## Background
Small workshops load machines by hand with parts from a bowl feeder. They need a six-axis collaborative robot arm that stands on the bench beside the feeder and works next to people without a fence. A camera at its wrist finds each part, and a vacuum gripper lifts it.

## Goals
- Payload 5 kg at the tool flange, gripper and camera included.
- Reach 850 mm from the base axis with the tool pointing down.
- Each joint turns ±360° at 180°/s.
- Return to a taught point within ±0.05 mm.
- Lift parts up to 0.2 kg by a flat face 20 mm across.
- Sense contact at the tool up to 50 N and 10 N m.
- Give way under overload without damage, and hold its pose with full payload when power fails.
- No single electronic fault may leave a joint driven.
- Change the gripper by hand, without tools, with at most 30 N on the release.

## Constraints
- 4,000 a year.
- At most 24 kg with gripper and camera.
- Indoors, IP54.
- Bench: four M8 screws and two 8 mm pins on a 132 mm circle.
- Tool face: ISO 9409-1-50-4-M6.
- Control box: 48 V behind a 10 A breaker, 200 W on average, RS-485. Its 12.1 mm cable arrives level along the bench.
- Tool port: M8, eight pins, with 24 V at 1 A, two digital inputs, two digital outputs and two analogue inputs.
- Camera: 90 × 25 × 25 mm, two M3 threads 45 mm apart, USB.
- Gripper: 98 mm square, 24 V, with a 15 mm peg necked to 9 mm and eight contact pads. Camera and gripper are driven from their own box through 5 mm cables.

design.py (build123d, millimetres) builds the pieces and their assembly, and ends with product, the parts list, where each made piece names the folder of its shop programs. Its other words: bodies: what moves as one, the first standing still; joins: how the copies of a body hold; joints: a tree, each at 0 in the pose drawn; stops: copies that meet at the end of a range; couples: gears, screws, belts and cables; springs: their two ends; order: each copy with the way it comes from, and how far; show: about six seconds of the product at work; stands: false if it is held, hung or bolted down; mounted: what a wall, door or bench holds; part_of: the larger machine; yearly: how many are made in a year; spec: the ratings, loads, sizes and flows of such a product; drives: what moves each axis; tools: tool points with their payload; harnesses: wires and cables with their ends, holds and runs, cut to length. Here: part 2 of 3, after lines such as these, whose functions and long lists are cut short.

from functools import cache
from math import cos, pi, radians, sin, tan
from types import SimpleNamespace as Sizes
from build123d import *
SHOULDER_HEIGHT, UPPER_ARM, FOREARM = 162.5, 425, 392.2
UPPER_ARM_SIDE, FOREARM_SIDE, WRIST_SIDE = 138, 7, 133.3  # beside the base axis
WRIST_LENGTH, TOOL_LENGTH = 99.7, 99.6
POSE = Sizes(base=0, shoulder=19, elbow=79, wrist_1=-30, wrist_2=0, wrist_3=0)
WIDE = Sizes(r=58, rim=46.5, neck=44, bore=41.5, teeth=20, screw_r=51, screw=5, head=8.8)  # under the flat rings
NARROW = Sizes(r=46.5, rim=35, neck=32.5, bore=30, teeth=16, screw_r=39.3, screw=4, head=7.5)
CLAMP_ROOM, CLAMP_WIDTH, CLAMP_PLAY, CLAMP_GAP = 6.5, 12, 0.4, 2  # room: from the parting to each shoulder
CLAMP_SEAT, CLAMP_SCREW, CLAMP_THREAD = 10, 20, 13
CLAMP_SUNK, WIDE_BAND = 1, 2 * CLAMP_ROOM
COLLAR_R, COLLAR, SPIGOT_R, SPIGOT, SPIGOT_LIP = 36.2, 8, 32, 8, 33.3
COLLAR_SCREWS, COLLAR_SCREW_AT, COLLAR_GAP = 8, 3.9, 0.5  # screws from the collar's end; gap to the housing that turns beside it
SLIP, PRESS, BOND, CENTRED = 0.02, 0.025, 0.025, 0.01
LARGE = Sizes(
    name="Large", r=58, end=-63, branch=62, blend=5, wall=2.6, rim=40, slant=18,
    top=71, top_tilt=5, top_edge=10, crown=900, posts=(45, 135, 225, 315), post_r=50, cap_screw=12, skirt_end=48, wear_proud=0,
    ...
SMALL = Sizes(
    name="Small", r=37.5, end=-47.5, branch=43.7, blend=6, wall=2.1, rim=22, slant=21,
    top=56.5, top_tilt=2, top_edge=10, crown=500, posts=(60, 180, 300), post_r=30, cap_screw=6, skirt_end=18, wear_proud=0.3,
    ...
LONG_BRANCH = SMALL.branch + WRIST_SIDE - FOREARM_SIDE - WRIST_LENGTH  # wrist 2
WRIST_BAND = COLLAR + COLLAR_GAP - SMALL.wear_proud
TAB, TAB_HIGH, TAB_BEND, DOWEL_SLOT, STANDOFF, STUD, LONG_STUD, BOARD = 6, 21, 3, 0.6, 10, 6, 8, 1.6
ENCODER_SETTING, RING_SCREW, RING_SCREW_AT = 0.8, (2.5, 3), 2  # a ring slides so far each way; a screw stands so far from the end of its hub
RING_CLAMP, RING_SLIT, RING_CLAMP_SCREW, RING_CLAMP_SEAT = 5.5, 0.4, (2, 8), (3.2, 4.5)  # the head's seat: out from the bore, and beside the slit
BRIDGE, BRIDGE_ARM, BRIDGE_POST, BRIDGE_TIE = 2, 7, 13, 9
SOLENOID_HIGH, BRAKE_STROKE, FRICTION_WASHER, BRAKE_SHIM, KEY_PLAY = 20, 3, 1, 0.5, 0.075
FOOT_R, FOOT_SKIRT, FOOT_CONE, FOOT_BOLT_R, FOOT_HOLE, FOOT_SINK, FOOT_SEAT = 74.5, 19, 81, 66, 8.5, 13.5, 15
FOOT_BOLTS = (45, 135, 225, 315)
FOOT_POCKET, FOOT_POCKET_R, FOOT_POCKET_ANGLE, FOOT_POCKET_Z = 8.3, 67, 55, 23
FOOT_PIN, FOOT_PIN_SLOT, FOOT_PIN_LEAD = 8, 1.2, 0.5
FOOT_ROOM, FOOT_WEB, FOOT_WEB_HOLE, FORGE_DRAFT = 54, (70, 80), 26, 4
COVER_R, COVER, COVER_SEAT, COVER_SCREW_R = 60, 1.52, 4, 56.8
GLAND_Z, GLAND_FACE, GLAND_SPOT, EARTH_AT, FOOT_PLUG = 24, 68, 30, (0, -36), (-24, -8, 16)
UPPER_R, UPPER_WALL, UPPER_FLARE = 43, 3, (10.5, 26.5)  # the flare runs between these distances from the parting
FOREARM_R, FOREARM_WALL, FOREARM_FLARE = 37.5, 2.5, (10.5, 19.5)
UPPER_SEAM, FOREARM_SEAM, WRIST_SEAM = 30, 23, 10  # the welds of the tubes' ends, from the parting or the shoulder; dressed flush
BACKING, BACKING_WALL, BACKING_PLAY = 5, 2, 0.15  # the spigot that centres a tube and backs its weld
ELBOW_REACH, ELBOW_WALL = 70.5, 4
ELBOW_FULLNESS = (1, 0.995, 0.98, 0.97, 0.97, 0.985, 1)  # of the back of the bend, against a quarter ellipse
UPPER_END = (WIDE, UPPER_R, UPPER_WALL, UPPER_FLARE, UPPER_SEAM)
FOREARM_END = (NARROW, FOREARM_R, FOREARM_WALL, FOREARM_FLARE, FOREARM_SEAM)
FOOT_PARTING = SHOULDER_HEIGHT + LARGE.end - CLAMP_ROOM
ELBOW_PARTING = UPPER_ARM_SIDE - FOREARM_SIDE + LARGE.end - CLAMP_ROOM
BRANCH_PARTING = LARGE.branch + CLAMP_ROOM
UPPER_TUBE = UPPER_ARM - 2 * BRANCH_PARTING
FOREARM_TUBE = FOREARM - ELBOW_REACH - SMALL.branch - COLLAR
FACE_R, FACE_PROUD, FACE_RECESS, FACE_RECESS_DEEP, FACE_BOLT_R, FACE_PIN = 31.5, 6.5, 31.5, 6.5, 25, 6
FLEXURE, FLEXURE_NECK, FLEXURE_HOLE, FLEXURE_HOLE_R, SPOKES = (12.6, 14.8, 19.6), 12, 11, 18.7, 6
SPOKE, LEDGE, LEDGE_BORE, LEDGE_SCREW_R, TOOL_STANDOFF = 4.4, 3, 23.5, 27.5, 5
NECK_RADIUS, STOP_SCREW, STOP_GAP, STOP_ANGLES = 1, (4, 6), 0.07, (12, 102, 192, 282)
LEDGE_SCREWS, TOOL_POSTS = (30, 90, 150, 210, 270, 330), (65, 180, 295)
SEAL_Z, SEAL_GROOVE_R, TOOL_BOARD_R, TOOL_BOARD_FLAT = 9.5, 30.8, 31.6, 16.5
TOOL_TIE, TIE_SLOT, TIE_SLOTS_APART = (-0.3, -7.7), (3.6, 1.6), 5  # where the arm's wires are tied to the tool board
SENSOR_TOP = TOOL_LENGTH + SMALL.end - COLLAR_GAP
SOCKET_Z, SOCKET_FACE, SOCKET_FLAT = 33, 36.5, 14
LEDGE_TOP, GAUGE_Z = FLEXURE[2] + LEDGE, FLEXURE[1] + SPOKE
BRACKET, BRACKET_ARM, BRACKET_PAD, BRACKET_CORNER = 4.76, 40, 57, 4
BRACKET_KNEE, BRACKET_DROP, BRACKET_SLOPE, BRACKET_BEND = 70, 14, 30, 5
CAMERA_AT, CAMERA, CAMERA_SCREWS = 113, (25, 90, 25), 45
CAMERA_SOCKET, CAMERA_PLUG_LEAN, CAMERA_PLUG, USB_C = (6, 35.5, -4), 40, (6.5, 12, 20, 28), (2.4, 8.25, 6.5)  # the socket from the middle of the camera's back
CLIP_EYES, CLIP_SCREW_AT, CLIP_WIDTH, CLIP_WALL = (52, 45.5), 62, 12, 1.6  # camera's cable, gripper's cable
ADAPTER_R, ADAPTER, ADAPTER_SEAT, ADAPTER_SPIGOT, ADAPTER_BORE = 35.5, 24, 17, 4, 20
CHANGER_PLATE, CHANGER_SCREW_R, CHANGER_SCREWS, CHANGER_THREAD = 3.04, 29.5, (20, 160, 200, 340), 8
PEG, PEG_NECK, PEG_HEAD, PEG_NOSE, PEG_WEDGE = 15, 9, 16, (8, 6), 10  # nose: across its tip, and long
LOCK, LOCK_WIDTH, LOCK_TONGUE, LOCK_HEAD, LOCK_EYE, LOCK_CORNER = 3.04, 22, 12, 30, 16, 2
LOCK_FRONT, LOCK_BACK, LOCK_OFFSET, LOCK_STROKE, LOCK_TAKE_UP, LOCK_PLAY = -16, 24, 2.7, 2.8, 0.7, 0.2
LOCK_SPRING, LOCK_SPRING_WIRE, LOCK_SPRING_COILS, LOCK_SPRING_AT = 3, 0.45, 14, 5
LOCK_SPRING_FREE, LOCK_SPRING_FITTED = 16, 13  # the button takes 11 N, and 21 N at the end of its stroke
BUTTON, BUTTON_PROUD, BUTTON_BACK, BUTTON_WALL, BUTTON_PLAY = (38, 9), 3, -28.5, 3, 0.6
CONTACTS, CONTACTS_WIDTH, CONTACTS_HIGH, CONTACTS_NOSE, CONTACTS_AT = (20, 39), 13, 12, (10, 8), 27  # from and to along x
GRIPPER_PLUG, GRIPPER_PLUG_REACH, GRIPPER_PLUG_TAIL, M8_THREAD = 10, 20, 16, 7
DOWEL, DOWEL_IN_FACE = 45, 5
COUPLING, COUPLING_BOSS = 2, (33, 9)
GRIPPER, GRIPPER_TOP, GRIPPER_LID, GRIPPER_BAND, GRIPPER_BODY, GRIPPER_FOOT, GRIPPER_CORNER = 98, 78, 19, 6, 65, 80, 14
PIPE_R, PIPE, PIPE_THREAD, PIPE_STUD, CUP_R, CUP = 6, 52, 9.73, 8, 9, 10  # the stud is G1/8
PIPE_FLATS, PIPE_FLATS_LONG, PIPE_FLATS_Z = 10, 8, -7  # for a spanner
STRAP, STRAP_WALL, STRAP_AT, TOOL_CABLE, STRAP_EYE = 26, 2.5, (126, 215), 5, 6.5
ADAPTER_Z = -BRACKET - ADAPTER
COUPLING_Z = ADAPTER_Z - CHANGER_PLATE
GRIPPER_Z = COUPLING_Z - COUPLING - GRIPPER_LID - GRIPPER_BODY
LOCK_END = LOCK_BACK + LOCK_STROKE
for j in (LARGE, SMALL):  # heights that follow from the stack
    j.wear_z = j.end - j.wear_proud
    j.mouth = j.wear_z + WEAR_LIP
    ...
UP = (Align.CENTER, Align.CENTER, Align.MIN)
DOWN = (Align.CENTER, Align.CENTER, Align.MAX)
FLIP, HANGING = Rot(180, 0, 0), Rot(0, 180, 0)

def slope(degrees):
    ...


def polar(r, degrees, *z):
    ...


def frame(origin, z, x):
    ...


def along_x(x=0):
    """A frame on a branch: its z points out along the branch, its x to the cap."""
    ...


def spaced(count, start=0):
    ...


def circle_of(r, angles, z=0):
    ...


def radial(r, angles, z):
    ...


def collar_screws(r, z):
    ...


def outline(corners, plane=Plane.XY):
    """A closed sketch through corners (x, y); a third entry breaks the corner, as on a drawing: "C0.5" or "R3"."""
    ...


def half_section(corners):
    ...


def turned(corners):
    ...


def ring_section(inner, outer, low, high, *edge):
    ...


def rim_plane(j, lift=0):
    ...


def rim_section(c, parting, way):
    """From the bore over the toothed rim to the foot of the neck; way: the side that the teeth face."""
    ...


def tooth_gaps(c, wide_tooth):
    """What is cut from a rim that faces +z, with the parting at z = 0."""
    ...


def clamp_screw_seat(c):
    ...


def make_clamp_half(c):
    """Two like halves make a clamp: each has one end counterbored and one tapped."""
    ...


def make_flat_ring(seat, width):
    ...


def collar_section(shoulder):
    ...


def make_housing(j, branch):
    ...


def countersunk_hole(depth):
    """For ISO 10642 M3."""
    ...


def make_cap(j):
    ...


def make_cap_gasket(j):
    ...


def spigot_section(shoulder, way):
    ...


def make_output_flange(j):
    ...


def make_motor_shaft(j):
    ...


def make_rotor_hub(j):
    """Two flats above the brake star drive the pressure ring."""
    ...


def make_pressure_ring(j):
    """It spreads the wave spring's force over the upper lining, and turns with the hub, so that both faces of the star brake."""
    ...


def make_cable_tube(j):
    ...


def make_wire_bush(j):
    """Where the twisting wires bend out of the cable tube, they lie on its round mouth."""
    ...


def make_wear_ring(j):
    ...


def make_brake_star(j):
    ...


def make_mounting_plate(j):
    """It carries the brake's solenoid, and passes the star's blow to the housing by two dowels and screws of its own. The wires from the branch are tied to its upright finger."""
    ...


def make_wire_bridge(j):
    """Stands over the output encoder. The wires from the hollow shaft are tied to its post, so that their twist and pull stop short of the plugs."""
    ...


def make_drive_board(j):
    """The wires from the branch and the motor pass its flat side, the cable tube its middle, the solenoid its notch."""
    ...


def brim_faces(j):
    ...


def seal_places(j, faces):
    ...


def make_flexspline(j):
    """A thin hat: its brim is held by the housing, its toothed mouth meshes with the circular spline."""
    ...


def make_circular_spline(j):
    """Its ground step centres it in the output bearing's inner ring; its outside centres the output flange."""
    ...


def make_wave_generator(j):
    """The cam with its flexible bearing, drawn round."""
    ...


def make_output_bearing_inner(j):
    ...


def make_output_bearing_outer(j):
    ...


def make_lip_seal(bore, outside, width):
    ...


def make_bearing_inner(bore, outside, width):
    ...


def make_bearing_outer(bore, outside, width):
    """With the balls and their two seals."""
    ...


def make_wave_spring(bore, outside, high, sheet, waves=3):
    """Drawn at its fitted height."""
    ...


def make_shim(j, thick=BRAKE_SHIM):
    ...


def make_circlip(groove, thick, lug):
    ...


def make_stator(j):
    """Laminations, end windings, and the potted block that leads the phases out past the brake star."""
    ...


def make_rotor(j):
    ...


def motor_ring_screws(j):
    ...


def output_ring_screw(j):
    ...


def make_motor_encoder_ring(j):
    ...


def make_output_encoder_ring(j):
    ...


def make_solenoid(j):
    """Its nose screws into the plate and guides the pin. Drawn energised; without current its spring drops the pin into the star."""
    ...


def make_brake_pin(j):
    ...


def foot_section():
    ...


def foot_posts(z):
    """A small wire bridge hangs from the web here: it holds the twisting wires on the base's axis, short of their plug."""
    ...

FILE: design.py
def make_foot():
    apex = FOOT_POCKET_R - FOOT_POCKET / sin(radians(FOOT_POCKET_ANGLE))
    pocket = outline([(apex, 0, f"R{FOOT_POCKET}"), *[(apex + 25, side * 25 * slope(FOOT_POCKET_ANGLE)) for side in (-1, 1)]], Plane.XY.offset(FOOT_POCKET_Z))
    with BuildPart() as foot:
        revolve(half_section(foot_section()), Axis.Z)
        add(Pos(0, 0, FOOT_PARTING) * tooth_gaps(WIDE, False), mode=Mode.SUBTRACT)
        for angle in FOOT_BOLTS:
            extrude(Rot(0, 0, angle) * pocket, FOOT_CONE, dir=(0, 0, 1), mode=Mode.SUBTRACT)
        with Locations(*circle_of(FOOT_BOLT_R, FOOT_BOLTS, FOOT_POCKET_Z)):
            CounterBoreHole(FOOT_HOLE / 2, FOOT_SINK / 2, FOOT_POCKET_Z - FOOT_SEAT)
        with BuildSketch():  # hole and slot for two 8 mm locating pins
            with Locations((FOOT_BOLT_R, 0)):
                Circle(FOOT_PIN / 2)
            with Locations((-FOOT_BOLT_R, 0)):
                SlotCenterToCenter(FOOT_PIN_SLOT, FOOT_PIN)
        extrude(amount=FOOT_PIN, mode=Mode.SUBTRACT)
        chamfer(foot.edges(Select.LAST).group_by(Axis.Z)[0], FOOT_PIN_LEAD)
        with Locations(*circle_of(COVER_SCREW_R, spaced(4, 20), COVER_SEAT)):
            Cylinder(1.5, 8, align=UP, mode=Mode.SUBTRACT)
        with Locations((*EARTH_AT, FOOT_WEB[0])):
            Cylinder(2, FOOT_WEB[1] - FOOT_WEB[0], align=UP, mode=Mode.SUBTRACT)
        with Locations(*foot_posts(FOOT_WEB[0])):
            Cylinder(1.5, FOOT_WEB[1] - FOOT_WEB[0], align=DOWN, mode=Mode.SUBTRACT)
        with Locations(GLAND):
            Cylinder(GLAND_SPOT / 2, 10, align=UP, mode=Mode.SUBTRACT)
            Cylinder(10, 25, align=DOWN, mode=Mode.SUBTRACT)  # M20 x 1.5 cable gland
    return foot.part


def make_foot_cover():
    with BuildPart() as cover:
        Cylinder(COVER_R, COVER, align=UP)
        with Locations(*circle_of(COVER_SCREW_R, spaced(4, 20))):
            Hole(1.7)
    return cover.part


def make_gland():
    with BuildPart() as gland:
        revolve(half_section([(0, -9), (10, -9), (10, 0), (11.5, 0), (11.5, 26, "R4"), (0, 26)]), Axis.Z)
        with BuildSketch(Plane.XY, Plane.XY.offset(12)):
            RegularPolygon(12, 6, major_radius=False)
        extrude(amount=8)
        Hole(6.05)
    return gland.part


# ==== Tubes and elbow
def flare_section(c, r, wall, flare, seam):
    """A tube's flared end, from its bore round to the spigot in the tube; the parting is at z = 0."""
    backing, bore = r - wall - BACKING_PLAY, r - wall - BACKING_WALL
    return [(bore, seam + BACKING), (bore, flare[1] + 2), (c.bore, flare[0] + 2), *rim_section(c, 0, -1), (c.r, CLAMP_ROOM, "C0.3"),
            (c.r, flare[0], "R3"), (r, flare[1], "R6"), (r, seam), (backing, seam), (backing, seam + BACKING, "C0.5")]


def make_flared_end(c, *sizes):
    with BuildPart() as end:
        revolve(half_section(flare_section(c, *sizes)), Axis.Z)
        add(FLIP * tooth_gaps(c, True), mode=Mode.SUBTRACT)
    return end.part


def make_upper_tube():
    return turned(ring_section(UPPER_R - UPPER_WALL, UPPER_R, UPPER_SEAM, UPPER_TUBE - UPPER_SEAM))


def make_forearm_tube():
    return turned(ring_section(FOREARM_R - FOREARM_WALL, FOREARM_R, FOREARM_SEAM, FOREARM_TUBE - WRIST_SEAM))


def spigot_end_section():
    """The forearm's wrist end, with its shoulder at z = 0; a step makes the flat ring's seat as wide as those beside a wear ring."""
    bore, backing, step = SPIGOT_R - 5, FOREARM_R - FOREARM_WALL - BACKING_PLAY, SMALL.wear_proud - COLLAR_GAP
    inner, end = FOREARM_R - FOREARM_WALL - BACKING_WALL, -WRIST_SEAM - BACKING
    return [(inner, end), (backing, end, "C0.5"), (backing, -WRIST_SEAM), (FOREARM_R, -WRIST_SEAM), (FOREARM_R, step, "C0.3"), (COLLAR_R - 0.3, step), (COLLAR_R - 0.5, 0),
            *spigot_section(0, 1)[::-1], (bore, SPIGOT, "C0.8"), (bore, -1), (inner, -WRIST_SEAM)]


def spigot_end_screws():
    return [FLIP * at for at in collar_screws(SPIGOT_R, -COLLAR_SCREW_AT)]


def make_spigot_end():
    with BuildPart() as end:
        revolve(half_section(spigot_end_section()), Axis.Z)
        with Locations(*spigot_end_screws()):
            Cylinder(1.5, 8, align=DOWN, mode=Mode.SUBTRACT)
    return end.part


def elbow_bend(inset):
    """Round sections from the elbow joint (+z) to the forearm (+x)."""
    x, z = ELBOW_REACH - CLAMP_ROOM, ELBOW_PARTING - CLAMP_ROOM
    with BuildPart() as bend:
        for k, full in enumerate(ELBOW_FULLNESS):
            c, s = polar(1, 90 * k / (len(ELBOW_FULLNESS) - 1))
            back = Vector(x - (x + WIDE.r) * c * full, 0, z - (z + NARROW.r) * s * full)
            throat = Vector(x - (x - WIDE.r) * c, 0, z - (z - NARROW.r) * s)
            with BuildSketch(Plane((back + throat) / 2, x_dir=(0, 1, 0), z_dir=(back - throat).cross(Vector(0, 1, 0)))):
                Circle((back - throat).length / 2 - inset)
        loft()
    return bend.part


def elbow_ends():
    return (WIDE, Pos(0, 0, ELBOW_PARTING)), (NARROW, along_x(ELBOW_REACH))


def elbow_room():
    with BuildPart() as room:
        add(elbow_bend(ELBOW_WALL))
        for c, end in elbow_ends():
            split(bisect_by=Plane(end).offset(-CLAMP_ROOM - ELBOW_WALL - 1), keep=Keep.BOTTOM)
    return room.part


def make_elbow():
    with BuildPart() as elbow:
        add(elbow_bend(0))
        add(elbow_room(), mode=Mode.SUBTRACT)
        for c, end in elbow_ends():
            with Locations(end):
                add(turned([*rim_section(c, 0, 1), (c.bore, -CLAMP_ROOM)]))
                Cylinder(c.bore, CLAMP_ROOM + ELBOW_WALL + 2, align=DOWN, mode=Mode.SUBTRACT)
                add(tooth_gaps(c, False), mode=Mode.SUBTRACT)
    return elbow.part


# ==== Force sensor
def sensor_housing_section():
    return [*collar_section(SENSOR_TOP - COLLAR), (SMALL.r, SENSOR_TOP - COLLAR), (SMALL.r, FACE_PROUD, "C1.5"), (SPIGOT_R, FACE_PROUD, "C0.6"),
            (SPIGOT_R, FLEXURE[2]), (LEDGE_BORE, FLEXURE[2]), (LEDGE_BORE, LEDGE_TOP), (SPIGOT_R, LEDGE_TOP)]


def make_sensor_housing():
    with BuildPart() as housing:
        revolve(half_section(sensor_housing_section()), Axis.Z)
        with Locations(*collar_screws(COLLAR_R, SENSOR_TOP - COLLAR_SCREW_AT), *circle_of(LEDGE_SCREW_R, LEDGE_SCREWS, LEDGE_TOP)):
            add(countersunk_hole(6), mode=Mode.SUBTRACT)
        with Locations(*circle_of(LEDGE_SCREW_R, TOOL_POSTS, LEDGE_TOP)):
            Hole(1.6, LEDGE)
        with Locations(SOCKET):
            Box(SOCKET_FLAT, SMALL.r, 2, align=UP, mode=Mode.SUBTRACT)
            Cylinder(4, 6, align=DOWN, mode=Mode.SUBTRACT)  # M8 x 0.75, for the M8 tool socket
    return housing.part


def tool_flange_section():
    hub, low, high = FLEXURE
    return [(0, FACE_RECESS_DEEP), (FACE_RECESS / 2, FACE_RECESS_DEEP), (FACE_RECESS / 2, 0, "C0.5"), (FACE_R, 0, "C0.6"),
            (FACE_R, SEAL_Z - 1.1), (SEAL_GROOVE_R, SEAL_Z - 1.1), (SEAL_GROOVE_R, SEAL_Z + 1.1), (FACE_R, SEAL_Z + 1.1), (FACE_R, hub),
            (FLEXURE_NECK, hub, f"R{NECK_RADIUS}"), (FLEXURE_NECK, low, f"R{NECK_RADIUS}"), (SPIGOT_R - SLIP, low), (SPIGOT_R - SLIP, high, "C0.5"),
            (LEDGE_BORE, high), (LEDGE_BORE, GAUGE_Z, "R0.3"), (0, GAUGE_Z)]


def make_tool_flange():
    """The tool face hangs by a round-rooted neck on six spokes, which carry the strain gauges. Four screws in the rim, set on a feeler and locked,
    stop its tilt just past the wrists' 28 N m (140 MPa); nothing yields under 120 N m, and the wrists give way from 29."""
    with BuildPart() as flange:
        revolve(half_section(tool_flange_section()), Axis.Z)
        with Locations(*circle_of(FACE_BOLT_R, spaced(4, 45))):
            Cylinder(3, 10, align=UP, mode=Mode.SUBTRACT)
        with Locations((-FACE_BOLT_R, 0)):
            Cylinder(FACE_PIN / 2, 7, align=UP, mode=Mode.SUBTRACT)
        with Locations(*circle_of(FLEXURE_HOLE_R, spaced(SPOKES, 30), FLEXURE[1])):
            Cylinder(FLEXURE_HOLE / 2, 5, align=UP, mode=Mode.SUBTRACT)
        with Locations(*circle_of(LEDGE_SCREW_R, LEDGE_SCREWS + TOOL_POSTS, FLEXURE[1])):
            Cylinder(1.5, 5, align=UP, mode=Mode.SUBTRACT)
        with Locations(*circle_of(LEDGE_SCREW_R, STOP_ANGLES, FLEXURE[1])):
            Cylinder(STOP_SCREW[0] / 2, 5, align=UP, mode=Mode.SUBTRACT)
    return flange.part


def make_gauge_foil():
    with BuildPart() as foil:
        with BuildSketch():
            Circle(FLEXURE_NECK - 1)
            with PolarLocations(14, SPOKES):
                Rectangle(17, 3.6)
        extrude(amount=0.3)
    return foil.part


def make_tool_board():
    with BuildPart() as board:
        with BuildSketch():
            Circle(TOOL_BOARD_R)
            split(bisect_by=Plane.YZ.offset(TOOL_BOARD_FLAT), keep=Keep.BOTTOM)
            with Locations(*circle_of(LEDGE_SCREW_R, TOOL_POSTS)):
                Circle(1.6, mode=Mode.SUBTRACT)
            with Locations(TOOL_TIE):
                with GridLocations(TIE_SLOTS_APART, 0, 2, 1):
                    SlotOverall(*TIE_SLOT, rotation=90, mode=Mode.SUBTRACT)
        extrude(amount=BOARD)
    return board.part


def make_tool_socket():
    with BuildPart() as socket:
        revolve(half_section([(0, -4.5), (4, -4.5), (4, 0), (5, 0), (5, 2, "C0.3"), (4, 2), (4, 8, "C0.4"), (3, 8), (3, 3), (0, 3)]), Axis.Z)
        with Locations((0, 0, 3), *circle_of(1.9, spaced(7), 3)):
            Cylinder(0.3, 4, align=UP)
    return socket.part


def make_o_ring(bore, cord):
    with BuildPart() as ring:
        Torus((bore + cord) / 2, cord / 2)
    return ring.part


# ==== Camera mount
def bracket_profile():
    """From the side: level from the flange, down the slope, and level again over the camera."""
    knee, heel, far = -BRACKET_KNEE, -BRACKET_KNEE - BRACKET_DROP / slope(BRACKET_SLOPE), -CAMERA_AT - CAMERA[0] / 2
    inner, outer, shift = f"R{BRACKET_BEND}", f"R{BRACKET_BEND + BRACKET}", BRACKET * slope(BRACKET_SLOPE / 2)
    return [(ADAPTER_R, 0), (ADAPTER_R, BRACKET), (knee - shift, BRACKET, outer), (heel - shift, BRACKET - BRACKET_DROP, inner), (far, BRACKET - BRACKET_DROP),
            (far, -BRACKET_DROP), (heel, -BRACKET_DROP, outer), (knee, 0, inner)]


def make_camera_bracket():
    with BuildPart() as bracket:
        with BuildSketch(Plane.XY.offset(BRACKET)) as plan:
            Circle(ADAPTER_R)
            Rectangle(CAMERA_AT, BRACKET_ARM, align=(Align.MAX, Align.CENTER))
            with Locations((-CAMERA_AT, 0)):
                Rectangle(CAMERA[0], BRACKET_PAD)
            fillet(plan.vertices().filter_by_position(Axis.X, -2 * CAMERA_AT, -1), BRACKET_CORNER)
            Circle(FACE_RECESS / 2 + 0.15, mode=Mode.SUBTRACT)
            with Locations(*circle_of(FACE_BOLT_R, [*spaced(4, 45), 180])):
                Circle(3.3, mode=Mode.SUBTRACT)
            with Locations(*CAMERA_HOLES):
                Circle(1.7, mode=Mode.SUBTRACT)
            with Locations((-CLIP_SCREW_AT, 0)):
                Circle(1.5, mode=Mode.SUBTRACT)
        extrude(amount=-BRACKET - BRACKET_DROP)
        extrude(half_section(bracket_profile()), 2 * ADAPTER_R, both=True, mode=Mode.INTERSECT)
    return bracket.part


def make_cable_clip():
    """It takes the pull of both tool cables, so that none reaches their plugs."""
    r = TOOL_CABLE / 2 + CLIP_WALL
    with BuildPart() as clip:
        with BuildSketch(Plane.XZ):
            SlotCenterPoint((-sum(CLIP_EYES) / 2, r), (-CLIP_EYES[0], r), 2 * r)
            with Locations((-CLIP_EYES[0], 0)):
                Rectangle(CLIP_SCREW_AT + 5 - CLIP_EYES[0], 2 * CLIP_WALL, align=(Align.MAX, Align.MIN))
            with Locations(*[(-x, r) for x in CLIP_EYES]):
                Circle(TOOL_CABLE / 2, mode=Mode.SUBTRACT)
        extrude(amount=CLIP_WIDTH / 2, both=True)
        with Locations((-CLIP_SCREW_AT, 0)):
            Hole(1.7)
    return clip.part


def make_camera_plug():
    thick, wide, long, tail = CAMERA_PLUG
    with BuildPart() as plug:
        with BuildSketch():
            RectangleRounded(thick, wide, 2)
        extrude(amount=long)
        with Locations((0, 0, long)):
            Cone(thick / 2 - 0.1, TOOL_CABLE / 2 + 0.2, tail - long, align=UP)
        with BuildSketch():
            SlotOverall(USB_C[1], USB_C[0], rotation=90)
        extrude(amount=-USB_C[2])
    return plug.part


# ==== Quick changer
def adapter_section():
    spigot, top, guide = FACE_RECESS / 2 - SLIP, ADAPTER + BRACKET + ADAPTER_SPIGOT, PEG_HEAD - CHANGER_PLATE + 1
    return [(PEG / 2, guide), (PEG / 2, 0), (ADAPTER_R, 0, "C0.6"), (ADAPTER_R, ADAPTER, "C0.6"), (spigot, ADAPTER), (spigot, top, "C0.6"),
            (ADAPTER_BORE / 2, top), (ADAPTER_BORE / 2, guide)]


def both_sides(corners):
    """The right half of an outline, from its front to its back, and the left half to match."""
    return corners + [(-x, *rest) for x, *rest in corners[::-1]]


def lock_way():
    """The slide's pocket. Its shoulders keep the slide in while no gripper is on."""
    tongue, side, shoulder, corner = LOCK_TONGUE / 2 + LOCK_PLAY, LOCK_WIDTH / 2 + LOCK_PLAY, LOCK_FRONT - LOCK_TAKE_UP, f"R{LOCK_CORNER - 0.3}"
    return both_sides([(tongue, BUTTON_BACK), (tongue, shoulder, "R1"), (side, shoulder, corner), (side, LOCK_END, corner)])


def button_way():
    side = BUTTON[0] / 2 + BUTTON_PLAY
    return both_sides([(side, -ADAPTER_R - 5), (side, BUTTON_BACK + LOCK_STROKE + BUTTON_PLAY, "R1.7")])


def contacts_way():
    side = CONTACTS_WIDTH / 2 + LOCK_PLAY
    return [(ADAPTER_R + 5, side), (CONTACTS[0] - LOCK_PLAY, side, "R2.5"), (CONTACTS[0] - LOCK_PLAY, -side, "R2.5"), (ADAPTER_R + 5, -side)]


def adapter_pockets():
    """Outline and depth, for slide, button and contact block."""
    return [(lock_way(), LOCK + LOCK_PLAY), (button_way(), (LOCK + BUTTON[1]) / 2 + BUTTON_PLAY), (contacts_way(), CONTACTS_HIGH + 0.1)]


def make_tool_adapter():
    """The changer's robot side. Its bore centres the gripper's peg, and is turned in line with the spigot."""
    with BuildPart() as adapter:
        revolve(half_section(adapter_section()), Axis.Z)
        for corners, depth in adapter_pockets():
            extrude(outline(corners), depth, dir=(0, 0, 1), mode=Mode.SUBTRACT)
        with Locations((0, 0, LOCK + LOCK_PLAY)):
            Cone(PEG / 2 + 0.5, PEG / 2, 0.5, align=UP, mode=Mode.SUBTRACT)
        with Locations(*circle_of(FACE_BOLT_R, spaced(4, 45), ADAPTER_SEAT)):
            Hole(3.3)
            Cylinder(5.5, ADAPTER_SEAT, align=DOWN, mode=Mode.SUBTRACT)
        with Locations((-FACE_BOLT_R, 0)):
            Hole(FACE_PIN / 2)
        with Locations(*circle_of(CHANGER_SCREW_R, CHANGER_SCREWS)):
            Cylinder(1.5, CHANGER_THREAD, align=UP, mode=Mode.SUBTRACT)
    return adapter.part


def plate_holes():
    """x, y and radius: for the peg, the dowel, and the heads of the four tool screws."""
    return [(0, 0, PEG / 2 + 0.3), (-FACE_BOLT_R, 0, FACE_PIN / 2 + 0.15), *[(*polar(FACE_BOLT_R, a), 5.5) for a in spaced(4, 45)]]


def contacts_window():
    long, wide = (size / 2 + LOCK_PLAY for size in CONTACTS_NOSE)
    return [(CONTACTS_AT + x * long, y * wide, "R1.5") for x, y in ((-1, -1), (1, -1), (1, 1), (-1, 1))]


def make_changer_plate():
    """It shuts slide, springs and contact block in. The gripper's face bears on it from below, the slide from above."""
    with BuildPart() as plate:
        with BuildSketch():
            Circle(ADAPTER_R)
            for corners in (button_way(), contacts_window()):
                add(outline(corners), mode=Mode.SUBTRACT)
            for x, y, r in plate_holes():
                with Locations((x, y)):
                    Circle(r, mode=Mode.SUBTRACT)
        extrude(amount=CHANGER_PLATE)
        with Locations(*changer_screws(0)):
            add(countersunk_hole(6), mode=Mode.SUBTRACT)
    return plate.part


def changer_screws(z):
    return [at * FLIP for at in circle_of(CHANGER_SCREW_R, CHANGER_SCREWS, z)]


def lock_corners():
    """From the head in the button, over tongue and shoulders, to the notches for the two springs."""
    tongue, side, head, notch, floor = LOCK_TONGUE / 2, LOCK_WIDTH / 2, LOCK_HEAD / 2, LOCK_SPRING / 2 + LOCK_PLAY, LOCK_END - LOCK_SPRING_FITTED
    tip, corner = BUTTON_WALL - BUTTON_PROUD - ADAPTER_R, f"R{LOCK_CORNER}"
    return both_sides([(4, tip + 0.2, "R10"), (head, BUTTON_BACK - 3.3, "R1"), (head, BUTTON_BACK, "R0.5"), (tongue, BUTTON_BACK, "R0.5"), (tongue, LOCK_FRONT, "R0.8"),
                       (side, LOCK_FRONT, corner), (side, LOCK_BACK, corner), (LOCK_SPRING_AT + notch, LOCK_BACK, "R0.5"), (LOCK_SPRING_AT + notch, floor, "R0.2"),
                       (LOCK_SPRING_AT - notch, floor, "R0.2"), (LOCK_SPRING_AT - notch, LOCK_BACK, "R0.5")])


def make_lock_slide():
    """The springs push the back of its eye under the peg's head; the button centres the eye, and the gripper comes off."""
    with BuildPart() as slide:
        extrude(outline(lock_corners()), LOCK, dir=(0, 0, 1))
        with Locations((0, -LOCK_OFFSET)):
            Hole(LOCK_EYE / 2)
    return slide.part


def make_lock_spring():
    return turned(ring_section(LOCK_SPRING / 2 - LOCK_SPRING_WIRE, LOCK_SPRING / 2, 0, LOCK_SPRING_FITTED))


def button_outside():
    with BuildPart() as button:
        with BuildSketch(Plane.XZ.offset(-BUTTON_BACK)):
            with Locations((0, LOCK / 2)):
                RectangleRounded(*BUTTON, 2)
        extrude(amount=BUTTON_PROUD + ADAPTER_R + BUTTON_BACK + 1, taper=1.5)
        with Locations((0, -BUTTON_PROUD)):
            Cylinder(ADAPTER_R, 2 * BUTTON[1], mode=Mode.INTERSECT)
        fillet(button.faces().sort_by(Axis.Y)[0].edges(), 0.8)
    return button.part


def button_pocket():
    """For the slide's head, with draft, and room for the glue."""
    tip, head, *_ = lock_corners()
    corners = both_sides([tip, (head[0] + 0.1, *head[1:]), (head[0] + 0.1, BUTTON_BACK)])
    floor, mouth = tip[1] - 1, BOND + (BUTTON_BACK - tip[1] + 1) * slope(0.6)
    with BuildPart() as pocket:
        extrude(outline(corners, Plane.XY.offset(-1)), LOCK + 2, dir=(0, 0, 1))
        extrude(outline([(floor, -BOND), (BUTTON_BACK, -mouth), (BUTTON_BACK, LOCK + mouth), (floor, LOCK + BOND)], Plane.YZ), BUTTON[0], both=True, mode=Mode.INTERSECT)
    return pocket.part


def make_release_button():
    with BuildPart() as button:
        add(button_outside())
        add(button_pocket(), mode=Mode.SUBTRACT)
    return button.part


def contact_pins(z):
    return [Pos(CONTACTS_AT + 2 * (k - 1.5), side * 1.5, z) for k in range(4) for side in (-1, 1)]


def make_contact_block():
    """Eight spring pins pass the gripper's supply and signals from the M8 socket to its pads. They are drawn pressed in by 1 of their 2 mm."""
    start, end = CONTACTS
    with BuildPart() as block:
        with BuildSketch():
            with Locations((start, 0)):
                RectangleRounded(end - start, CONTACTS_WIDTH, 2.5, align=(Align.MIN, Align.CENTER))
        extrude(amount=CONTACTS_HIGH)
        with BuildSketch():
            with Locations((CONTACTS_AT, 0)):
                RectangleRounded(*CONTACTS_NOSE, 1.5)
        extrude(amount=0.6 - CHANGER_PLATE)
        with Locations(*contact_pins(0)):
            Cylinder(0.5, CHANGER_PLATE, align=DOWN)
        with Locations(CHANGER_SOCKET):
            Cylinder(4, M8_THREAD, align=UP)
    return block.part


def make_gripper_plug():
    """Angled M8; its z is the socket's axis, and the cable leaves along its y."""
    r = GRIPPER_PLUG / 2
    with BuildPart() as plug:
        revolve(half_section([(4, 0), (r, 0, "C0.4"), (r, 9, "C0.4"), (r - 1, 9), (r - 1, 10), (r - 0.4, 10), (r - 0.4, GRIPPER_PLUG_REACH + r, "R3.5"),
                              (0, GRIPPER_PLUG_REACH + r), (0, M8_THREAD + 1), (4, M8_THREAD + 1)]), Axis.Z)
        with Locations(GRIPPER_PLUG_ELBOW):
            Cone(r - 1, TOOL_CABLE / 2 + 0.4, GRIPPER_PLUG_TAIL, align=UP)
    return plug.part


# ==== Gripper and camera
def make_gripper_coupling():
    """The changer's tool side. The nose of its peg pushes the slide aside; the slide then wedges under the head and draws the faces together. The tool dowel clocks it."""
    r, neck, (tip, nose), (boss, deep) = PEG / 2 - SLIP, PEG_NECK / 2, PEG_NOSE, COUPLING_BOSS
    under_head = lambda radius: (radius, CHANGER_PLATE + LOCK + (radius - LOCK_EYE / 2 + LOCK_OFFSET) * slope(PEG_WEDGE))
    with BuildPart() as coupling:
        revolve(half_section([(0, -COUPLING - deep), (boss, -COUPLING - deep), (boss, -COUPLING), (ADAPTER_R, -COUPLING), (ADAPTER_R, 0, "C0.6"), (r, 0),
                              (r, CHANGER_PLATE - 0.5, "C0.5"), (neck, CHANGER_PLATE - 0.5, "R0.5"), (*under_head(neck), "R0.5"), (*under_head(r), "C0.3"),
                              (r, PEG_HEAD), (tip / 2, PEG_HEAD + nose), (0, PEG_HEAD + nose)]), Axis.Z)
        with Locations((-FACE_BOLT_R, 0)):
            add(turned([(0, 0), (FACE_PIN / 2 + 0.5, 0), (FACE_PIN / 2 + 0.05, -0.5), (FACE_PIN / 2 + 0.05, -deep), (0, -deep)]), mode=Mode.SUBTRACT)
        add(make_gripper_pads(), mode=Mode.SUBTRACT)
    return coupling.part


def make_gripper_pads():
    """Eight gilded pads, flush in an insulating insert."""
    with BuildPart() as pads:
        extrude(outline(contacts_window()), COUPLING, dir=(0, 0, -1))
    return pads.part


def make_gripper_lid():
    with BuildPart() as lid:
        for z, size in ((0, GRIPPER), (GRIPPER_BAND, GRIPPER), (GRIPPER_LID, GRIPPER_TOP)):
            with BuildSketch(Plane.XY.offset(z)):
                RectangleRounded(size, size, GRIPPER_CORNER)
        loft(ruled=True)
        fillet(lid.edges().group_by(Axis.Z)[-1], 5)
        with Locations((0, 0, GRIPPER_LID)):
            Cylinder(*COUPLING_BOSS, align=DOWN, mode=Mode.SUBTRACT)
    return lid.part


def make_gripper_body():
    with BuildPart() as body:
        for z, size in ((0, GRIPPER_FOOT), (GRIPPER_BODY - GRIPPER_BAND, GRIPPER), (GRIPPER_BODY, GRIPPER)):
            with BuildSketch(Plane.XY.offset(z)):
                RectangleRounded(size, size, GRIPPER_CORNER)
        loft(ruled=True)
        fillet(body.edges().group_by(Axis.Z)[0], 3)
        Cylinder(PIPE_THREAD / 2, PIPE_STUD + 3, align=UP, mode=Mode.SUBTRACT)  # G1/8 vacuum port
    return body.part


def pipe_section():
    stud = PIPE_THREAD / 2
    return [(2.5, -PIPE), (PIPE_R, -PIPE, "C0.6"), (PIPE_R, 0), (stud - 0.8, 0), (stud - 0.8, 2), (stud, 2), (stud, PIPE_STUD, "C0.7"),
            (2.1, PIPE_STUD), (2.1, 8 - PIPE), (2.5, 8 - PIPE)]


def make_suction_pipe():
    with BuildPart() as pipe:
        revolve(half_section(pipe_section()), Axis.Z)
        with Locations(*radial(PIPE_FLATS / 2, (90, 270), PIPE_FLATS_Z)):
            Box(PIPE_FLATS_LONG, 2 * PIPE_R, PIPE_R, align=UP, mode=Mode.SUBTRACT)
    return pipe.part


def make_suction_cup():
    return turned([(1.2, 5), (2.5, 5), (2.5, 0), (4.5, 0), (4.5, -5), (CUP_R, 1 - CUP), (CUP_R, -CUP), (CUP_R - 1, -CUP), (1.2, -6.5)])


def make_camera():
    wide, long, high = CAMERA
    with BuildPart() as camera:
        with BuildSketch():
            SlotOverall(long, wide, rotation=90)
        extrude(amount=-high)
        fillet(camera.edges().group_by(Axis.Z)[-1], 3)
        with Locations(*[(0, y, -high) for y in (-30, -17, 5, 30)]):
            Cylinder(4, 0.8, align=UP, mode=Mode.SUBTRACT)  # lenses and projector
        with Locations(*[(0, y) for x, y in CAMERA_HOLES]):
            Cylinder(1.5, 4, align=DOWN, mode=Mode.SUBTRACT)
        with BuildSketch(Plane(CAMERA_PORT)):
            RectangleRounded(CAMERA_PLUG[0] + 0.5, CAMERA_PLUG[1] + 0.5, 2)
        extrude(amount=high, mode=Mode.SUBTRACT)
        with BuildSketch(Plane(CAMERA_PORT)):  # USB-C
            SlotOverall(USB_C[1], USB_C[0], rotation=90)
        extrude(amount=-USB_C[2], mode=Mode.SUBTRACT)
    return camera.part


def make_cable_strap(r):
    with BuildPart() as strap:
        with BuildSketch():
            Circle(r + STRAP_WALL)
            with Locations((r + STRAP_EYE, 0)):
                Circle(TOOL_CABLE + 1.5)
                Circle(TOOL_CABLE, mode=Mode.SUBTRACT)
            Circle(r, mode=Mode.SUBTRACT)
        extrude(amount=STRAP / 2, both=True)
    return strap.part


# ==== Screws and standoffs
def with_socket(corners, key, top, depth):
    with BuildPart() as screw:
        revolve(half_section(corners), Axis.Z)
        with BuildSketch(Plane.XY.offset(top)):
            RegularPolygon(key / 2, 6, major_radius=False)
        extrude(amount=-depth, mode=Mode.SUBTRACT)
    return screw.part


def shank(d, length):
    return [(0, -length), (d / 2, -length, f"C{min(0.12 * d, 0.6)}")]


def make_socket_screw(d, length):
    head, key = {2: (3.8, 1.5), 3: (5.5, 2.5), 4: (7, 3), 5: (8.5, 4), 6: (10, 5), 8: (13, 6)}[d]
    return with_socket([*shank(d, length), (d / 2, 0), (head / 2, 0), (head / 2, d, f"C{0.1 * d}"), (0, d)], key, d, 0.55 * d)

def make_button_screw(length):
    return with_socket([*shank(3, length), (1.5, 0), (2.85, 0), (2.85, 0.3), (2.2, 1.15), (1.3, 1.65), (0, 1.65)], 2, 1.65, 1.1)


def make_countersunk_screw(length):
    return with_socket([*shank(3, length), (1.5, -1.86), (3.36, 0), (0, 0)], 2, 0, 1.3)


def make_flat_set_screw(d, length):
    return with_socket([*shank(d, length), (d / 2, 0), (0, 0)], {2.5: 1.3, 4: 2}[d], 0, 0.4 * length)


def make_dowel(d, length):
    return turned(ring_section(0, d / 2, 0, length, "C0.5"))


def make_standoff(length, stud=STUD):
    with BuildPart() as standoff:
        with BuildSketch():
            RegularPolygon(2.75, 6, major_radius=False)
        extrude(amount=length)
        Cylinder(1.5, stud, align=DOWN)
        with Locations((0, 0, length)):
            Cylinder(1.5, standoff_thread(length), align=DOWN, mode=Mode.SUBTRACT)
    return standoff.part


def standoff_thread(length):
    return min(length - 1, 12)


# ==== Places
GLAND = frame((0, GLAND_FACE, GLAND_Z), (0, 1, 0), (1, 0, 0))
FOOT_BRIDGE_Z = FOOT_WEB[0] - SMALL.bridge_pillar
SOCKET = radial(SOCKET_FACE, [180], SOCKET_Z)[0]
CAMERA_BACK = Pos(-CAMERA_AT, 0, -BRACKET - BRACKET_DROP)
CAMERA_PORT = Pos(CAMERA_SOCKET) * Rot(0, CAMERA_PLUG_LEAN, 0)
CHANGER_SOCKET = frame((CONTACTS[1], 0, CONTACTS_HIGH / 2), (1, 0, 0), (0, 0, -1))
GRIPPER_PLUG_ELBOW = frame((0, 0, GRIPPER_PLUG_REACH), (0, 1, 0), (1, 0, 0))
LOCK_SPRINGS = [frame((side * LOCK_SPRING_AT, LOCK_END, LOCK / 2), (0, -1, 0), (1, 0, 0)) for side in (-1, 1)]
CAMERA_HOLES = [(-CAMERA_AT, side * CAMERA_SCREWS / 2) for side in (-1, 1)]

# Each joint has a frame for its housing and one for its output. Base and shoulder stand on their outputs.
OUT_1 = Pos(0, 0, SHOULDER_HEIGHT)
JOINT_1 = OUT_1 * Rot(0, 0, POSE.base - 90)
OUT_2 = JOINT_1 * along_x(UPPER_ARM_SIDE)
JOINT_2 = OUT_2 * Rot(0, 0, -POSE.shoulder)
JOINT_3 = JOINT_2 * Pos(UPPER_ARM, 0, 0) * Rot(0, 0, 180)
OUT_3 = JOINT_3 * Rot(0, 0, 180 + POSE.elbow)
ELBOW = OUT_3 * Pos(0, 0, FOREARM_SIDE - UPPER_ARM_SIDE)
JOINT_4 = ELBOW * frame((FOREARM, 0, 0), (0, 0, -1), (-1, 0, 0))
OUT_4 = JOINT_4 * Rot(0, 0, POSE.wrist_1)
JOINT_5 = OUT_4 * frame((0, 0, FOREARM_SIDE - WRIST_SIDE), (1, 0, 0), (0, 0, 1))
OUT_5 = JOINT_5 * Rot(0, 0, 90 + POSE.wrist_2)
JOINT_6 = OUT_5 * frame((0, 0, -WRIST_LENGTH), (1, 0, 0), (0, 0, 1))
OUT_6 = JOINT_6 * Rot(0, 0, POSE.wrist_3)
TOOL = OUT_6 * Pos(0, 0, -TOOL_LENGTH)
CHANGER = TOOL * Pos(0, 0, ADAPTER_Z)

JOINTS = [JOINT_1, JOINT_2, JOINT_3, JOINT_4, JOINT_5, JOINT_6]
OUTPUTS = [OUT_1, OUT_2, OUT_3, OUT_4, OUT_5, OUT_6]
MODULES = [LARGE] * 3 + [SMALL] * 3
WIDE_CLAMPS = [Pos(0, 0, FOOT_PARTING), *[at * along_x(BRANCH_PARTING) for at in JOINTS[:3]], ELBOW * Pos(0, 0, ELBOW_PARTING)]
NARROW_CLAMP = ELBOW * along_x(ELBOW_REACH)
HALVES = [Rot(0, 0, 0), Rot(0, 0, 180)]
COLLARS = [JOINT_4 * along_x(SMALL.branch), JOINT_5 * along_x(LONG_BRANCH), JOINT_6 * along_x(SMALL.branch), TOOL * Pos(0, 0, SENSOR_TOP - COLLAR)]
UPPER_STRAP = JOINT_2 * along_x(STRAP_AT[0]) * Rot(0, 0, 140)
FOREARM_STRAP = ELBOW * along_x(STRAP_AT[1]) * Rot(0, 0, 90)


def housed(j, *places):
    """These places in each housing of that size."""
    return [at * place for at, size in zip(JOINTS, MODULES) if size is j for place in places or [Pos()]]


def driven(j, *places):
    """These places on each output of that size."""
    return [at * place for at, size in zip(OUTPUTS, MODULES) if size is j for place in places or [Pos()]]


def level(z):
    return Pos(0, 0, z)


def copies(places, piece):
    return [place * piece for place in places]


SOLENOIDS = [at * Pos(polar(j.pin_r, j.pin_angle, j.plate_top)) for at, j in zip(JOINTS, MODULES)]

if __name__ == "__main__":
    assembly = Compound(children=[
        Pos() * make_foot(),  # Foot-1
        level(COVER_SEAT - COVER) * make_foot_cover(),  # Foot cover-1
        *copies([at * FLIP for at in circle_of(COVER_SCREW_R, spaced(4, 20), COVER_SEAT - COVER)], make_button_screw(6)),  # Cover screw
        Pos(*EARTH_AT, FOOT_WEB[0] - 0.8) * FLIP * make_socket_screw(4, 8),  # Earth screw-1
        GLAND * make_gland(),  # Cable gland-1
        *copies(foot_posts(FOOT_BRIDGE_Z - BRIDGE), make_button_screw(8)),  # Foot bridge screw
        *copies(housed(LARGE), make_housing(LARGE, LARGE.branch)),  # Large housing
        *copies(housed(LARGE), make_cap(LARGE)),  # Large cap
        *copies(housed(LARGE, Location(rim_plane(LARGE))), make_cap_gasket(LARGE)),  # Large cap gasket
        *copies(housed(LARGE, *circle_of(LARGE.post_r, LARGE.posts, LARGE.cap_seat)), make_button_screw(LARGE.cap_screw)),  # Large cap screw
        *copies(housed(LARGE), make_flexspline(LARGE)),  # Large flexspline
        *copies(driven(LARGE), make_circular_spline(LARGE)),  # Large circular spline
        *copies(housed(LARGE, *seal_places(LARGE, brim_faces(LARGE))), make_o_ring(LARGE.brim_seal, LARGE.cord)),  # Large brim O-ring
        *copies(driven(LARGE, *seal_places(LARGE, LARGE.spline)), make_o_ring(LARGE.spline_seal, LARGE.cord)),  # Large spline O-ring
        *copies(housed(LARGE), make_wave_generator(LARGE)),  # Large wave generator
        *copies(housed(LARGE), make_output_bearing_outer(LARGE)),  # Large output bearing outer
        *copies(driven(LARGE), make_output_bearing_inner(LARGE)),  # Large output bearing inner
        *copies(housed(LARGE, level(LARGE.gear_face)), make_lip_seal(2 * LARGE.spline_r + 1, 2 * LARGE.spline_r + 7, 3)),  # Large output seal
        *copies(housed(LARGE, *[at * FLIP for at in circle_of(LARGE.gear_bolt_r, spaced(LARGE.bolts), LARGE.gear_face)]), make_socket_screw(LARGE.bolt, LARGE.gear_bolt)),  # Large gear screw
        *copies(driven(LARGE), make_output_flange(LARGE)),  # Large output flange
        *copies(driven(LARGE, *[at * FLIP for at in circle_of(LARGE.flange_bolt_r, spaced(LARGE.flange_bolts), LARGE.web)]), make_socket_screw(LARGE.bolt, LARGE.flange_bolt)),  # Large flange screw
        *copies(driven(LARGE), make_cable_tube(LARGE)),  # Large cable tube
        *copies(driven(LARGE), make_wire_bush(LARGE)),  # Large wire bush
        *copies(housed(LARGE, level(LARGE.wear_z)), make_wear_ring(LARGE)),  # Large wear ring
        *copies(housed(LARGE), make_motor_shaft(LARGE)),  # Large motor shaft
        *copies(housed(LARGE, level(LARGE.front_z)), make_bearing_inner(*LARGE.front)),  # Large front bearing inner
        *copies(driven(LARGE, level(LARGE.front_z)), make_bearing_outer(*LARGE.front)),  # Large front bearing outer
        *copies(driven(LARGE, level(LARGE.pocket)), make_wave_spring(0.85 * LARGE.front[1], LARGE.front[1] - 0.8, LARGE.preload, 0.3 * LARGE.preload)),  # Large preload spring
        *copies(housed(LARGE, level(LARGE.seat)), make_bearing_inner(*LARGE.rear)),  # Large rear bearing inner
        *copies(housed(LARGE, level(LARGE.seat)), make_bearing_outer(*LARGE.rear)),  # Large rear bearing outer
        *copies(driven(LARGE, level(LARGE.steady_z)), make_bearing_inner(*LARGE.steady)),  # Large tube bearing inner
        *copies(housed(LARGE, level(LARGE.steady_z)), make_bearing_outer(*LARGE.steady)),  # Large tube bearing outer
        *copies(housed(LARGE, level(LARGE.seal_z)), make_lip_seal(*LARGE.seal)),  # Large shaft seal
        *copies(housed(LARGE), make_stator(LARGE)),  # Large stator
        *copies(housed(LARGE), make_rotor(LARGE)),  # Large rotor
        *copies(housed(LARGE), make_rotor_hub(LARGE)),  # Large rotor hub
        *copies(housed(LARGE, level(LARGE.star_z)), make_brake_star(LARGE)),  # Large brake star
        *copies(housed(LARGE, *map(level, LARGE.washers)), make_shim(LARGE, FRICTION_WASHER)),  # Large friction washer
        *copies(housed(LARGE, level(LARGE.pressure_z)), make_pressure_ring(LARGE)),  # Large pressure ring
        *copies(housed(LARGE, level(LARGE.spring_z)), make_wave_spring(LARGE.star_seat + 0.3, LARGE.star_face - 3, LARGE.star_spring, LARGE.spring_sheet)),  # Large brake spring
        *copies(housed(LARGE, level(LARGE.shim_z)), make_shim(LARGE)),  # Large brake shim
        *copies(housed(LARGE, level(LARGE.circlip_z)), make_circlip(*LARGE.circlip)),  # Large circlip
        *copies(housed(LARGE), make_motor_encoder_ring(LARGE)),  # Large motor encoder ring
        *copies(housed(LARGE, *motor_ring_screws(LARGE)), make_flat_set_screw(*RING_SCREW)),  # Large motor ring screw
        *copies(housed(LARGE), make_output_encoder_ring(LARGE)),  # Large output encoder ring
        *copies(housed(LARGE, output_ring_screw(LARGE)), make_socket_screw(*RING_CLAMP_SCREW)),  # Large output ring screw
        *copies(housed(LARGE, level(LARGE.plate_z)), make_mounting_plate(LARGE)),  # Large mounting plate
        *copies(housed(LARGE, *circle_of(LARGE.boss_r, LARGE.dowels, LARGE.dowel_z)), make_dowel(*LARGE.dowel)),  # Large plate dowel
        *copies(housed(LARGE, *circle_of(LARGE.boss_r, LARGE.plate_screws, LARGE.plate_top)), make_socket_screw(*LARGE.plate_screw)),  # Large plate screw
        *copies(housed(LARGE, *circle_of(LARGE.post_r, LARGE.posts, LARGE.plate_top), *circle_of(LARGE.post_r, LARGE.bridge_posts, LARGE.board_top)), make_standoff(STANDOFF, LONG_STUD)),  # Large board standoff
        *copies(housed(LARGE, level(LARGE.board_z)), make_drive_board(LARGE)),  # Large drive board
        *copies(housed(LARGE, level(LARGE.bridge_z)), make_wire_bridge(LARGE)),  # Large wire bridge
        *copies(housed(LARGE, *circle_of(LARGE.post_r, LARGE.bridge_posts, LARGE.bridge_z + BRIDGE)), make_standoff(LARGE.bridge_pillar)),  # Large bridge standoff
        *copies(housed(LARGE, *circle_of(LARGE.post_r, LARGE.posts[1:-1], LARGE.board_top)), make_standoff(LARGE.pillar)),  # Large cap standoff
        *copies([JOINT_4, JOINT_6], make_housing(SMALL, SMALL.branch)),  # Small housing
        JOINT_5 * make_housing(SMALL, LONG_BRANCH),  # Long wrist housing-1
        *copies(housed(SMALL), make_cap(SMALL)),  # Small cap
        *copies(housed(SMALL, Location(rim_plane(SMALL))), make_cap_gasket(SMALL)),  # Small cap gasket
        *copies(housed(SMALL, *circle_of(SMALL.post_r, SMALL.posts, SMALL.cap_seat)), make_button_screw(SMALL.cap_screw)),  # Small cap screw
        *copies(housed(SMALL), make_flexspline(SMALL)),  # Small flexspline
        *copies(driven(SMALL), make_circular_spline(SMALL)),  # Small circular spline
        *copies(housed(SMALL, *seal_places(SMALL, brim_faces(SMALL))), make_o_ring(SMALL.brim_seal, SMALL.cord)),  # Small brim O-ring
        *copies(driven(SMALL, *seal_places(SMALL, SMALL.spline)), make_o_ring(SMALL.spline_seal, SMALL.cord)),  # Small spline O-ring
        *copies(housed(SMALL), make_wave_generator(SMALL)),  # Small wave generator
        *copies(housed(SMALL), make_output_bearing_outer(SMALL)),  # Small output bearing outer
        *copies(driven(SMALL), make_output_bearing_inner(SMALL)),  # Small output bearing inner
        *copies(housed(SMALL, level(SMALL.gear_face)), make_lip_seal(2 * SMALL.spline_r + 1, 2 * SMALL.spline_r + 7, 3)),  # Small output seal
        *copies(housed(SMALL, *[at * FLIP for at in circle_of(SMALL.gear_bolt_r, spaced(SMALL.bolts), SMALL.gear_face)]), make_socket_screw(SMALL.bolt, SMALL.gear_bolt)),  # Small gear screw
        *copies(driven(SMALL), make_output_flange(SMALL)),  # Small output flange
        *copies(driven(SMALL, *[at * FLIP for at in circle_of(SMALL.flange_bolt_r, spaced(SMALL.flange_bolts), SMALL.web)]), make_socket_screw(SMALL.bolt, SMALL.flange_bolt)),  # Small flange screw
        *copies(driven(SMALL), make_cable_tube(SMALL)),  # Small cable tube
        *copies(driven(SMALL), make_wire_bush(SMALL)),  # Small wire bush
        *copies(housed(SMALL, level(SMALL.wear_z)), make_wear_ring(SMALL)),  # Small wear ring
        *copies(housed(SMALL), make_motor_shaft(SMALL)),  # Small motor shaft
        *copies(housed(SMALL, level(SMALL.front_z)), make_bearing_inner(*SMALL.front)),  # Small front bearing inner
        *copies(driven(SMALL, level(SMALL.front_z)), make_bearing_outer(*SMALL.front)),  # Small front bearing outer
        *copies(driven(SMALL, level(SMALL.pocket)), make_wave_spring(0.85 * SMALL.front[1], SMALL.front[1] - 0.8, SMALL.preload, 0.3 * SMALL.preload)),  # Small preload spring
        *copies(housed(SMALL, level(SMALL.seat)), make_bearing_inner(*SMALL.rear)),  # Small rear bearing inner
        *copies(housed(SMALL, level(SMALL.seat)), make_bearing_outer(*SMALL.rear)),  # Small rear bearing outer
        *copies(driven(SMALL, level(SMALL.steady_z)), make_bearing_inner(*SMALL.steady)),  # Small tube bearing inner
        *copies(housed(SMALL, level(SMALL.steady_z)), make_bearing_outer(*SMALL.steady)),  # Small tube bearing outer
        *copies(housed(SMALL, level(SMALL.seal_z)), make_lip_seal(*SMALL.seal)),  # Small shaft seal
        *copies(housed(SMALL), make_stator(SMALL)),  # Small stator
        *copies(housed(SMALL), make_rotor(SMALL)),  # Small rotor
        *copies(housed(SMALL), make_rotor_hub(SMALL)),  # Small rotor hub
        *copies(housed(SMALL, level(SMALL.star_z)), make_brake_star(SMALL)),  # Small brake star
        *copies(housed(SMALL, *map(level, SMALL.washers)), make_shim(SMALL, FRICTION_WASHER)),  # Small friction washer
        *copies(housed(SMALL, level(SMALL.pressure_z)), make_pressure_ring(SMALL)),  # Small pressure ring
        *copies(housed(SMALL, level(SMALL.spring_z)), make_wave_spring(SMALL.star_seat + 0.3, SMALL.star_face - 3, SMALL.star_spring, SMALL.spring_sheet)),  # Small brake spring
        *copies(housed(SMALL, level(SMALL.shim_z)), make_shim(SMALL)),  # Small brake shim
        *copies(housed(SMALL, level(SMALL.circlip_z)), make_circlip(*SMALL.circlip)),  # Small circlip
        *copies(housed(SMALL), make_motor_encoder_ring(SMALL)),  # Small motor encoder ring
        *copies(housed(SMALL, *motor_ring_screws(SMALL)), make_flat_set_screw(*RING_SCREW)),  # Small motor ring screw
        *copies(housed(SMALL), make_output_encoder_ring(SMALL)),  # Small output encoder ring
        *copies(housed(SMALL, output_ring_screw(SMALL)), make_socket_screw(*RING_CLAMP_SCREW)),  # Small output ring screw
        *copies(housed(SMALL, level(SMALL.plate_z)), make_mounting_plate(SMALL)),  # Small mounting plate
        *copies(housed(SMALL, *circle_of(SMALL.boss_r, SMALL.dowels, SMALL.dowel_z)), make_dowel(*SMALL.dowel)),  # Small plate dowel
        *copies(housed(SMALL, *circle_of(SMALL.boss_r, SMALL.plate_screws, SMALL.plate_top)), make_socket_screw(*SMALL.plate_screw)),  # Small plate screw
        *copies(housed(SMALL, *circle_of(SMALL.post_r, SMALL.posts, SMALL.plate_top), *circle_of(SMALL.post_r, SMALL.bridge_posts, SMALL.board_top)), make_standoff(STANDOFF, LONG_STUD)),  # Small board standoff
        *copies(housed(SMALL, level(SMALL.board_z)), make_drive_board(SMALL)),  # Small drive board
        *copies(housed(SMALL, level(SMALL.bridge_z)) + [level(FOOT_BRIDGE_Z) * HANGING], make_wire_bridge(SMALL)),  # Small wire bridge
        *copies(housed(SMALL, *circle_of(SMALL.post_r, SMALL.bridge_posts, SMALL.bridge_z + BRIDGE)) + foot_posts(FOOT_WEB[0]), make_standoff(SMALL.bridge_pillar)),  # Small bridge standoff
        *copies(housed(SMALL, *circle_of(SMALL.post_r, SMALL.posts[1:-1], SMALL.board_top)), make_standoff(SMALL.pillar)),  # Small cap standoff
        *copies(SOLENOIDS[:3], make_solenoid(LARGE)),  # Large brake solenoid
        *copies(SOLENOIDS[:3], make_brake_pin(LARGE)),  # Large brake pin
        *copies(SOLENOIDS[3:], make_solenoid(SMALL)),  # Brake solenoid
        *copies(SOLENOIDS[3:], make_brake_pin(SMALL)),  # Brake pin
        JOINT_2 * along_x(BRANCH_PARTING) * make_upper_tube(),  # Upper arm tube-1
        *copies(WIDE_CLAMPS[2:4], make_flared_end(*UPPER_END)),  # Upper tube end
        ELBOW * make_elbow(),  # Elbow piece-1
        NARROW_CLAMP * make_forearm_tube(),  # Forearm tube-1
        NARROW_CLAMP * make_flared_end(*FOREARM_END),  # Forearm flared end-1
        COLLARS[0] * level(COLLAR) * FLIP * make_spigot_end(),  # Forearm spigot end-1
        *copies([at * half for at in WIDE_CLAMPS for half in HALVES], make_clamp_half(WIDE)),  # Clamp half
        *copies([at * half * clamp_screw_seat(WIDE) for at in WIDE_CLAMPS for half in HALVES], make_socket_screw(WIDE.screw, CLAMP_SCREW)),  # Clamp screw
        *copies(WIDE_CLAMPS, make_flat_ring(WIDE.r - CLAMP_SUNK, WIDE_BAND)),  # Large flat ring
        *copies([NARROW_CLAMP * half for half in HALVES], make_clamp_half(NARROW)),  # Forearm clamp half
        *copies([NARROW_CLAMP * half * clamp_screw_seat(NARROW) for half in HALVES], make_socket_screw(NARROW.screw, CLAMP_SCREW)),  # Forearm clamp screw
        NARROW_CLAMP * make_flat_ring(NARROW.r - CLAMP_SUNK, WIDE_BAND),  # Forearm flat ring-1
        *copies([at * hole for at in COLLARS for hole in collar_screws(COLLAR_R - 0.04, COLLAR - COLLAR_SCREW_AT)], make_countersunk_screw(10)),  # Collar screw
        *copies([at * level(WRIST_BAND / 2) for at in COLLARS], make_flat_ring(COLLAR_R, WRIST_BAND)),  # Wrist flat ring
        TOOL * make_sensor_housing(),  # Sensor housing-1
        TOOL * make_tool_flange(),  # Tool flange-1
        *copies([TOOL * at for at in circle_of(LEDGE_SCREW_R, STOP_ANGLES, FLEXURE[0] + STOP_GAP + STOP_SCREW[1])], make_flat_set_screw(*STOP_SCREW)),  # Overload stop screw
        TOOL * level(SEAL_Z) * make_o_ring(61, 1.5),  # Sensor O-ring-1
        TOOL * level(GAUGE_Z) * make_gauge_foil(),  # Strain gauges-1
        *copies([TOOL * at for at in circle_of(LEDGE_SCREW_R, LEDGE_SCREWS, LEDGE_TOP - 0.04)], make_countersunk_screw(8)),  # Sensor screw
        *copies([TOOL * at for at in circle_of(LEDGE_SCREW_R, TOOL_POSTS, LEDGE_TOP)], make_standoff(TOOL_STANDOFF)),  # Tool standoff
        TOOL * level(LEDGE_TOP + TOOL_STANDOFF) * make_tool_board(),  # Tool board-1
        *copies([TOOL * at for at in circle_of(LEDGE_SCREW_R, TOOL_POSTS, LEDGE_TOP + TOOL_STANDOFF + BOARD)], make_button_screw(5)),  # Tool board screw
        TOOL * SOCKET * make_tool_socket(),  # Tool socket-1
        TOOL * level(-BRACKET) * make_camera_bracket(),  # Camera bracket-1
        TOOL * CAMERA_BACK * make_camera(),  # Camera-1
        *copies([TOOL * Pos(*at, -BRACKET_DROP) for at in CAMERA_HOLES], make_button_screw(8)),  # Camera screw
        TOOL * CAMERA_BACK * CAMERA_PORT * make_camera_plug(),  # Camera plug-1
        TOOL * make_cable_clip(),  # Cable clip-1
        TOOL * Pos(-CLIP_SCREW_AT, 0, 2 * CLIP_WALL) * make_button_screw(8),  # Clip screw-1
        CHANGER * make_tool_adapter(),  # Tool adapter-1
        TOOL * Pos(-FACE_BOLT_R, 0, DOWEL_IN_FACE - DOWEL) * make_dowel(FACE_PIN, DOWEL),  # Tool dowel-1
        *copies([CHANGER * at * FLIP for at in circle_of(FACE_BOLT_R, spaced(4, 45), ADAPTER_SEAT)], make_socket_screw(6, 20)),  # Tool screw
        CHANGER * make_lock_slide(),  # Lock slide-1
        CHANGER * make_release_button(),  # Release button-1
        *copies([CHANGER * at for at in LOCK_SPRINGS], make_lock_spring()),  # Lock spring
        CHANGER * make_contact_block(),  # Contact block-1
        CHANGER * CHANGER_SOCKET * make_gripper_plug(),  # Gripper plug-1
        TOOL * level(COUPLING_Z) * make_changer_plate(),  # Changer plate-1
        *copies([TOOL * at for at in changer_screws(COUPLING_Z + 0.04)], make_countersunk_screw(8)),  # Changer screw
        TOOL * level(COUPLING_Z) * make_gripper_coupling(),  # Gripper coupling-1
        TOOL * level(COUPLING_Z) * make_gripper_pads(),  # Gripper pads-1
        TOOL * level(GRIPPER_Z + GRIPPER_BODY) * make_gripper_lid(),  # Gripper lid-1
        TOOL * level(GRIPPER_Z) * make_gripper_body(),  # Gripper body-1
        TOOL * level(GRIPPER_Z) * make_suction_pipe(),  # Suction pipe-1
        TOOL * level(GRIPPER_Z - PIPE) * make_suction_cup(),  # Suction cup-1
        UPPER_STRAP * make_cable_strap(UPPER_R),  # Upper arm strap-1
        FOREARM_STRAP * make_cable_strap(FOREARM_R),  # Forearm strap-1
    ])


# ==== Product
AXES = ["base", "shoulder", "elbow", "wrist 1", "wrist 2", "wrist 3"]
LINKS = ["foot", "shoulder link", "upper arm", "forearm", "wrist 1 link", "wrist 2 link", "tool"]
HOUSING_LINK = [LINKS[k] for k in (1, 2, 2, 3, 4, 5)]
OUTPUT_LINK = [LINKS[k] for k in (0, 1, 3, 4, 5, 6)]
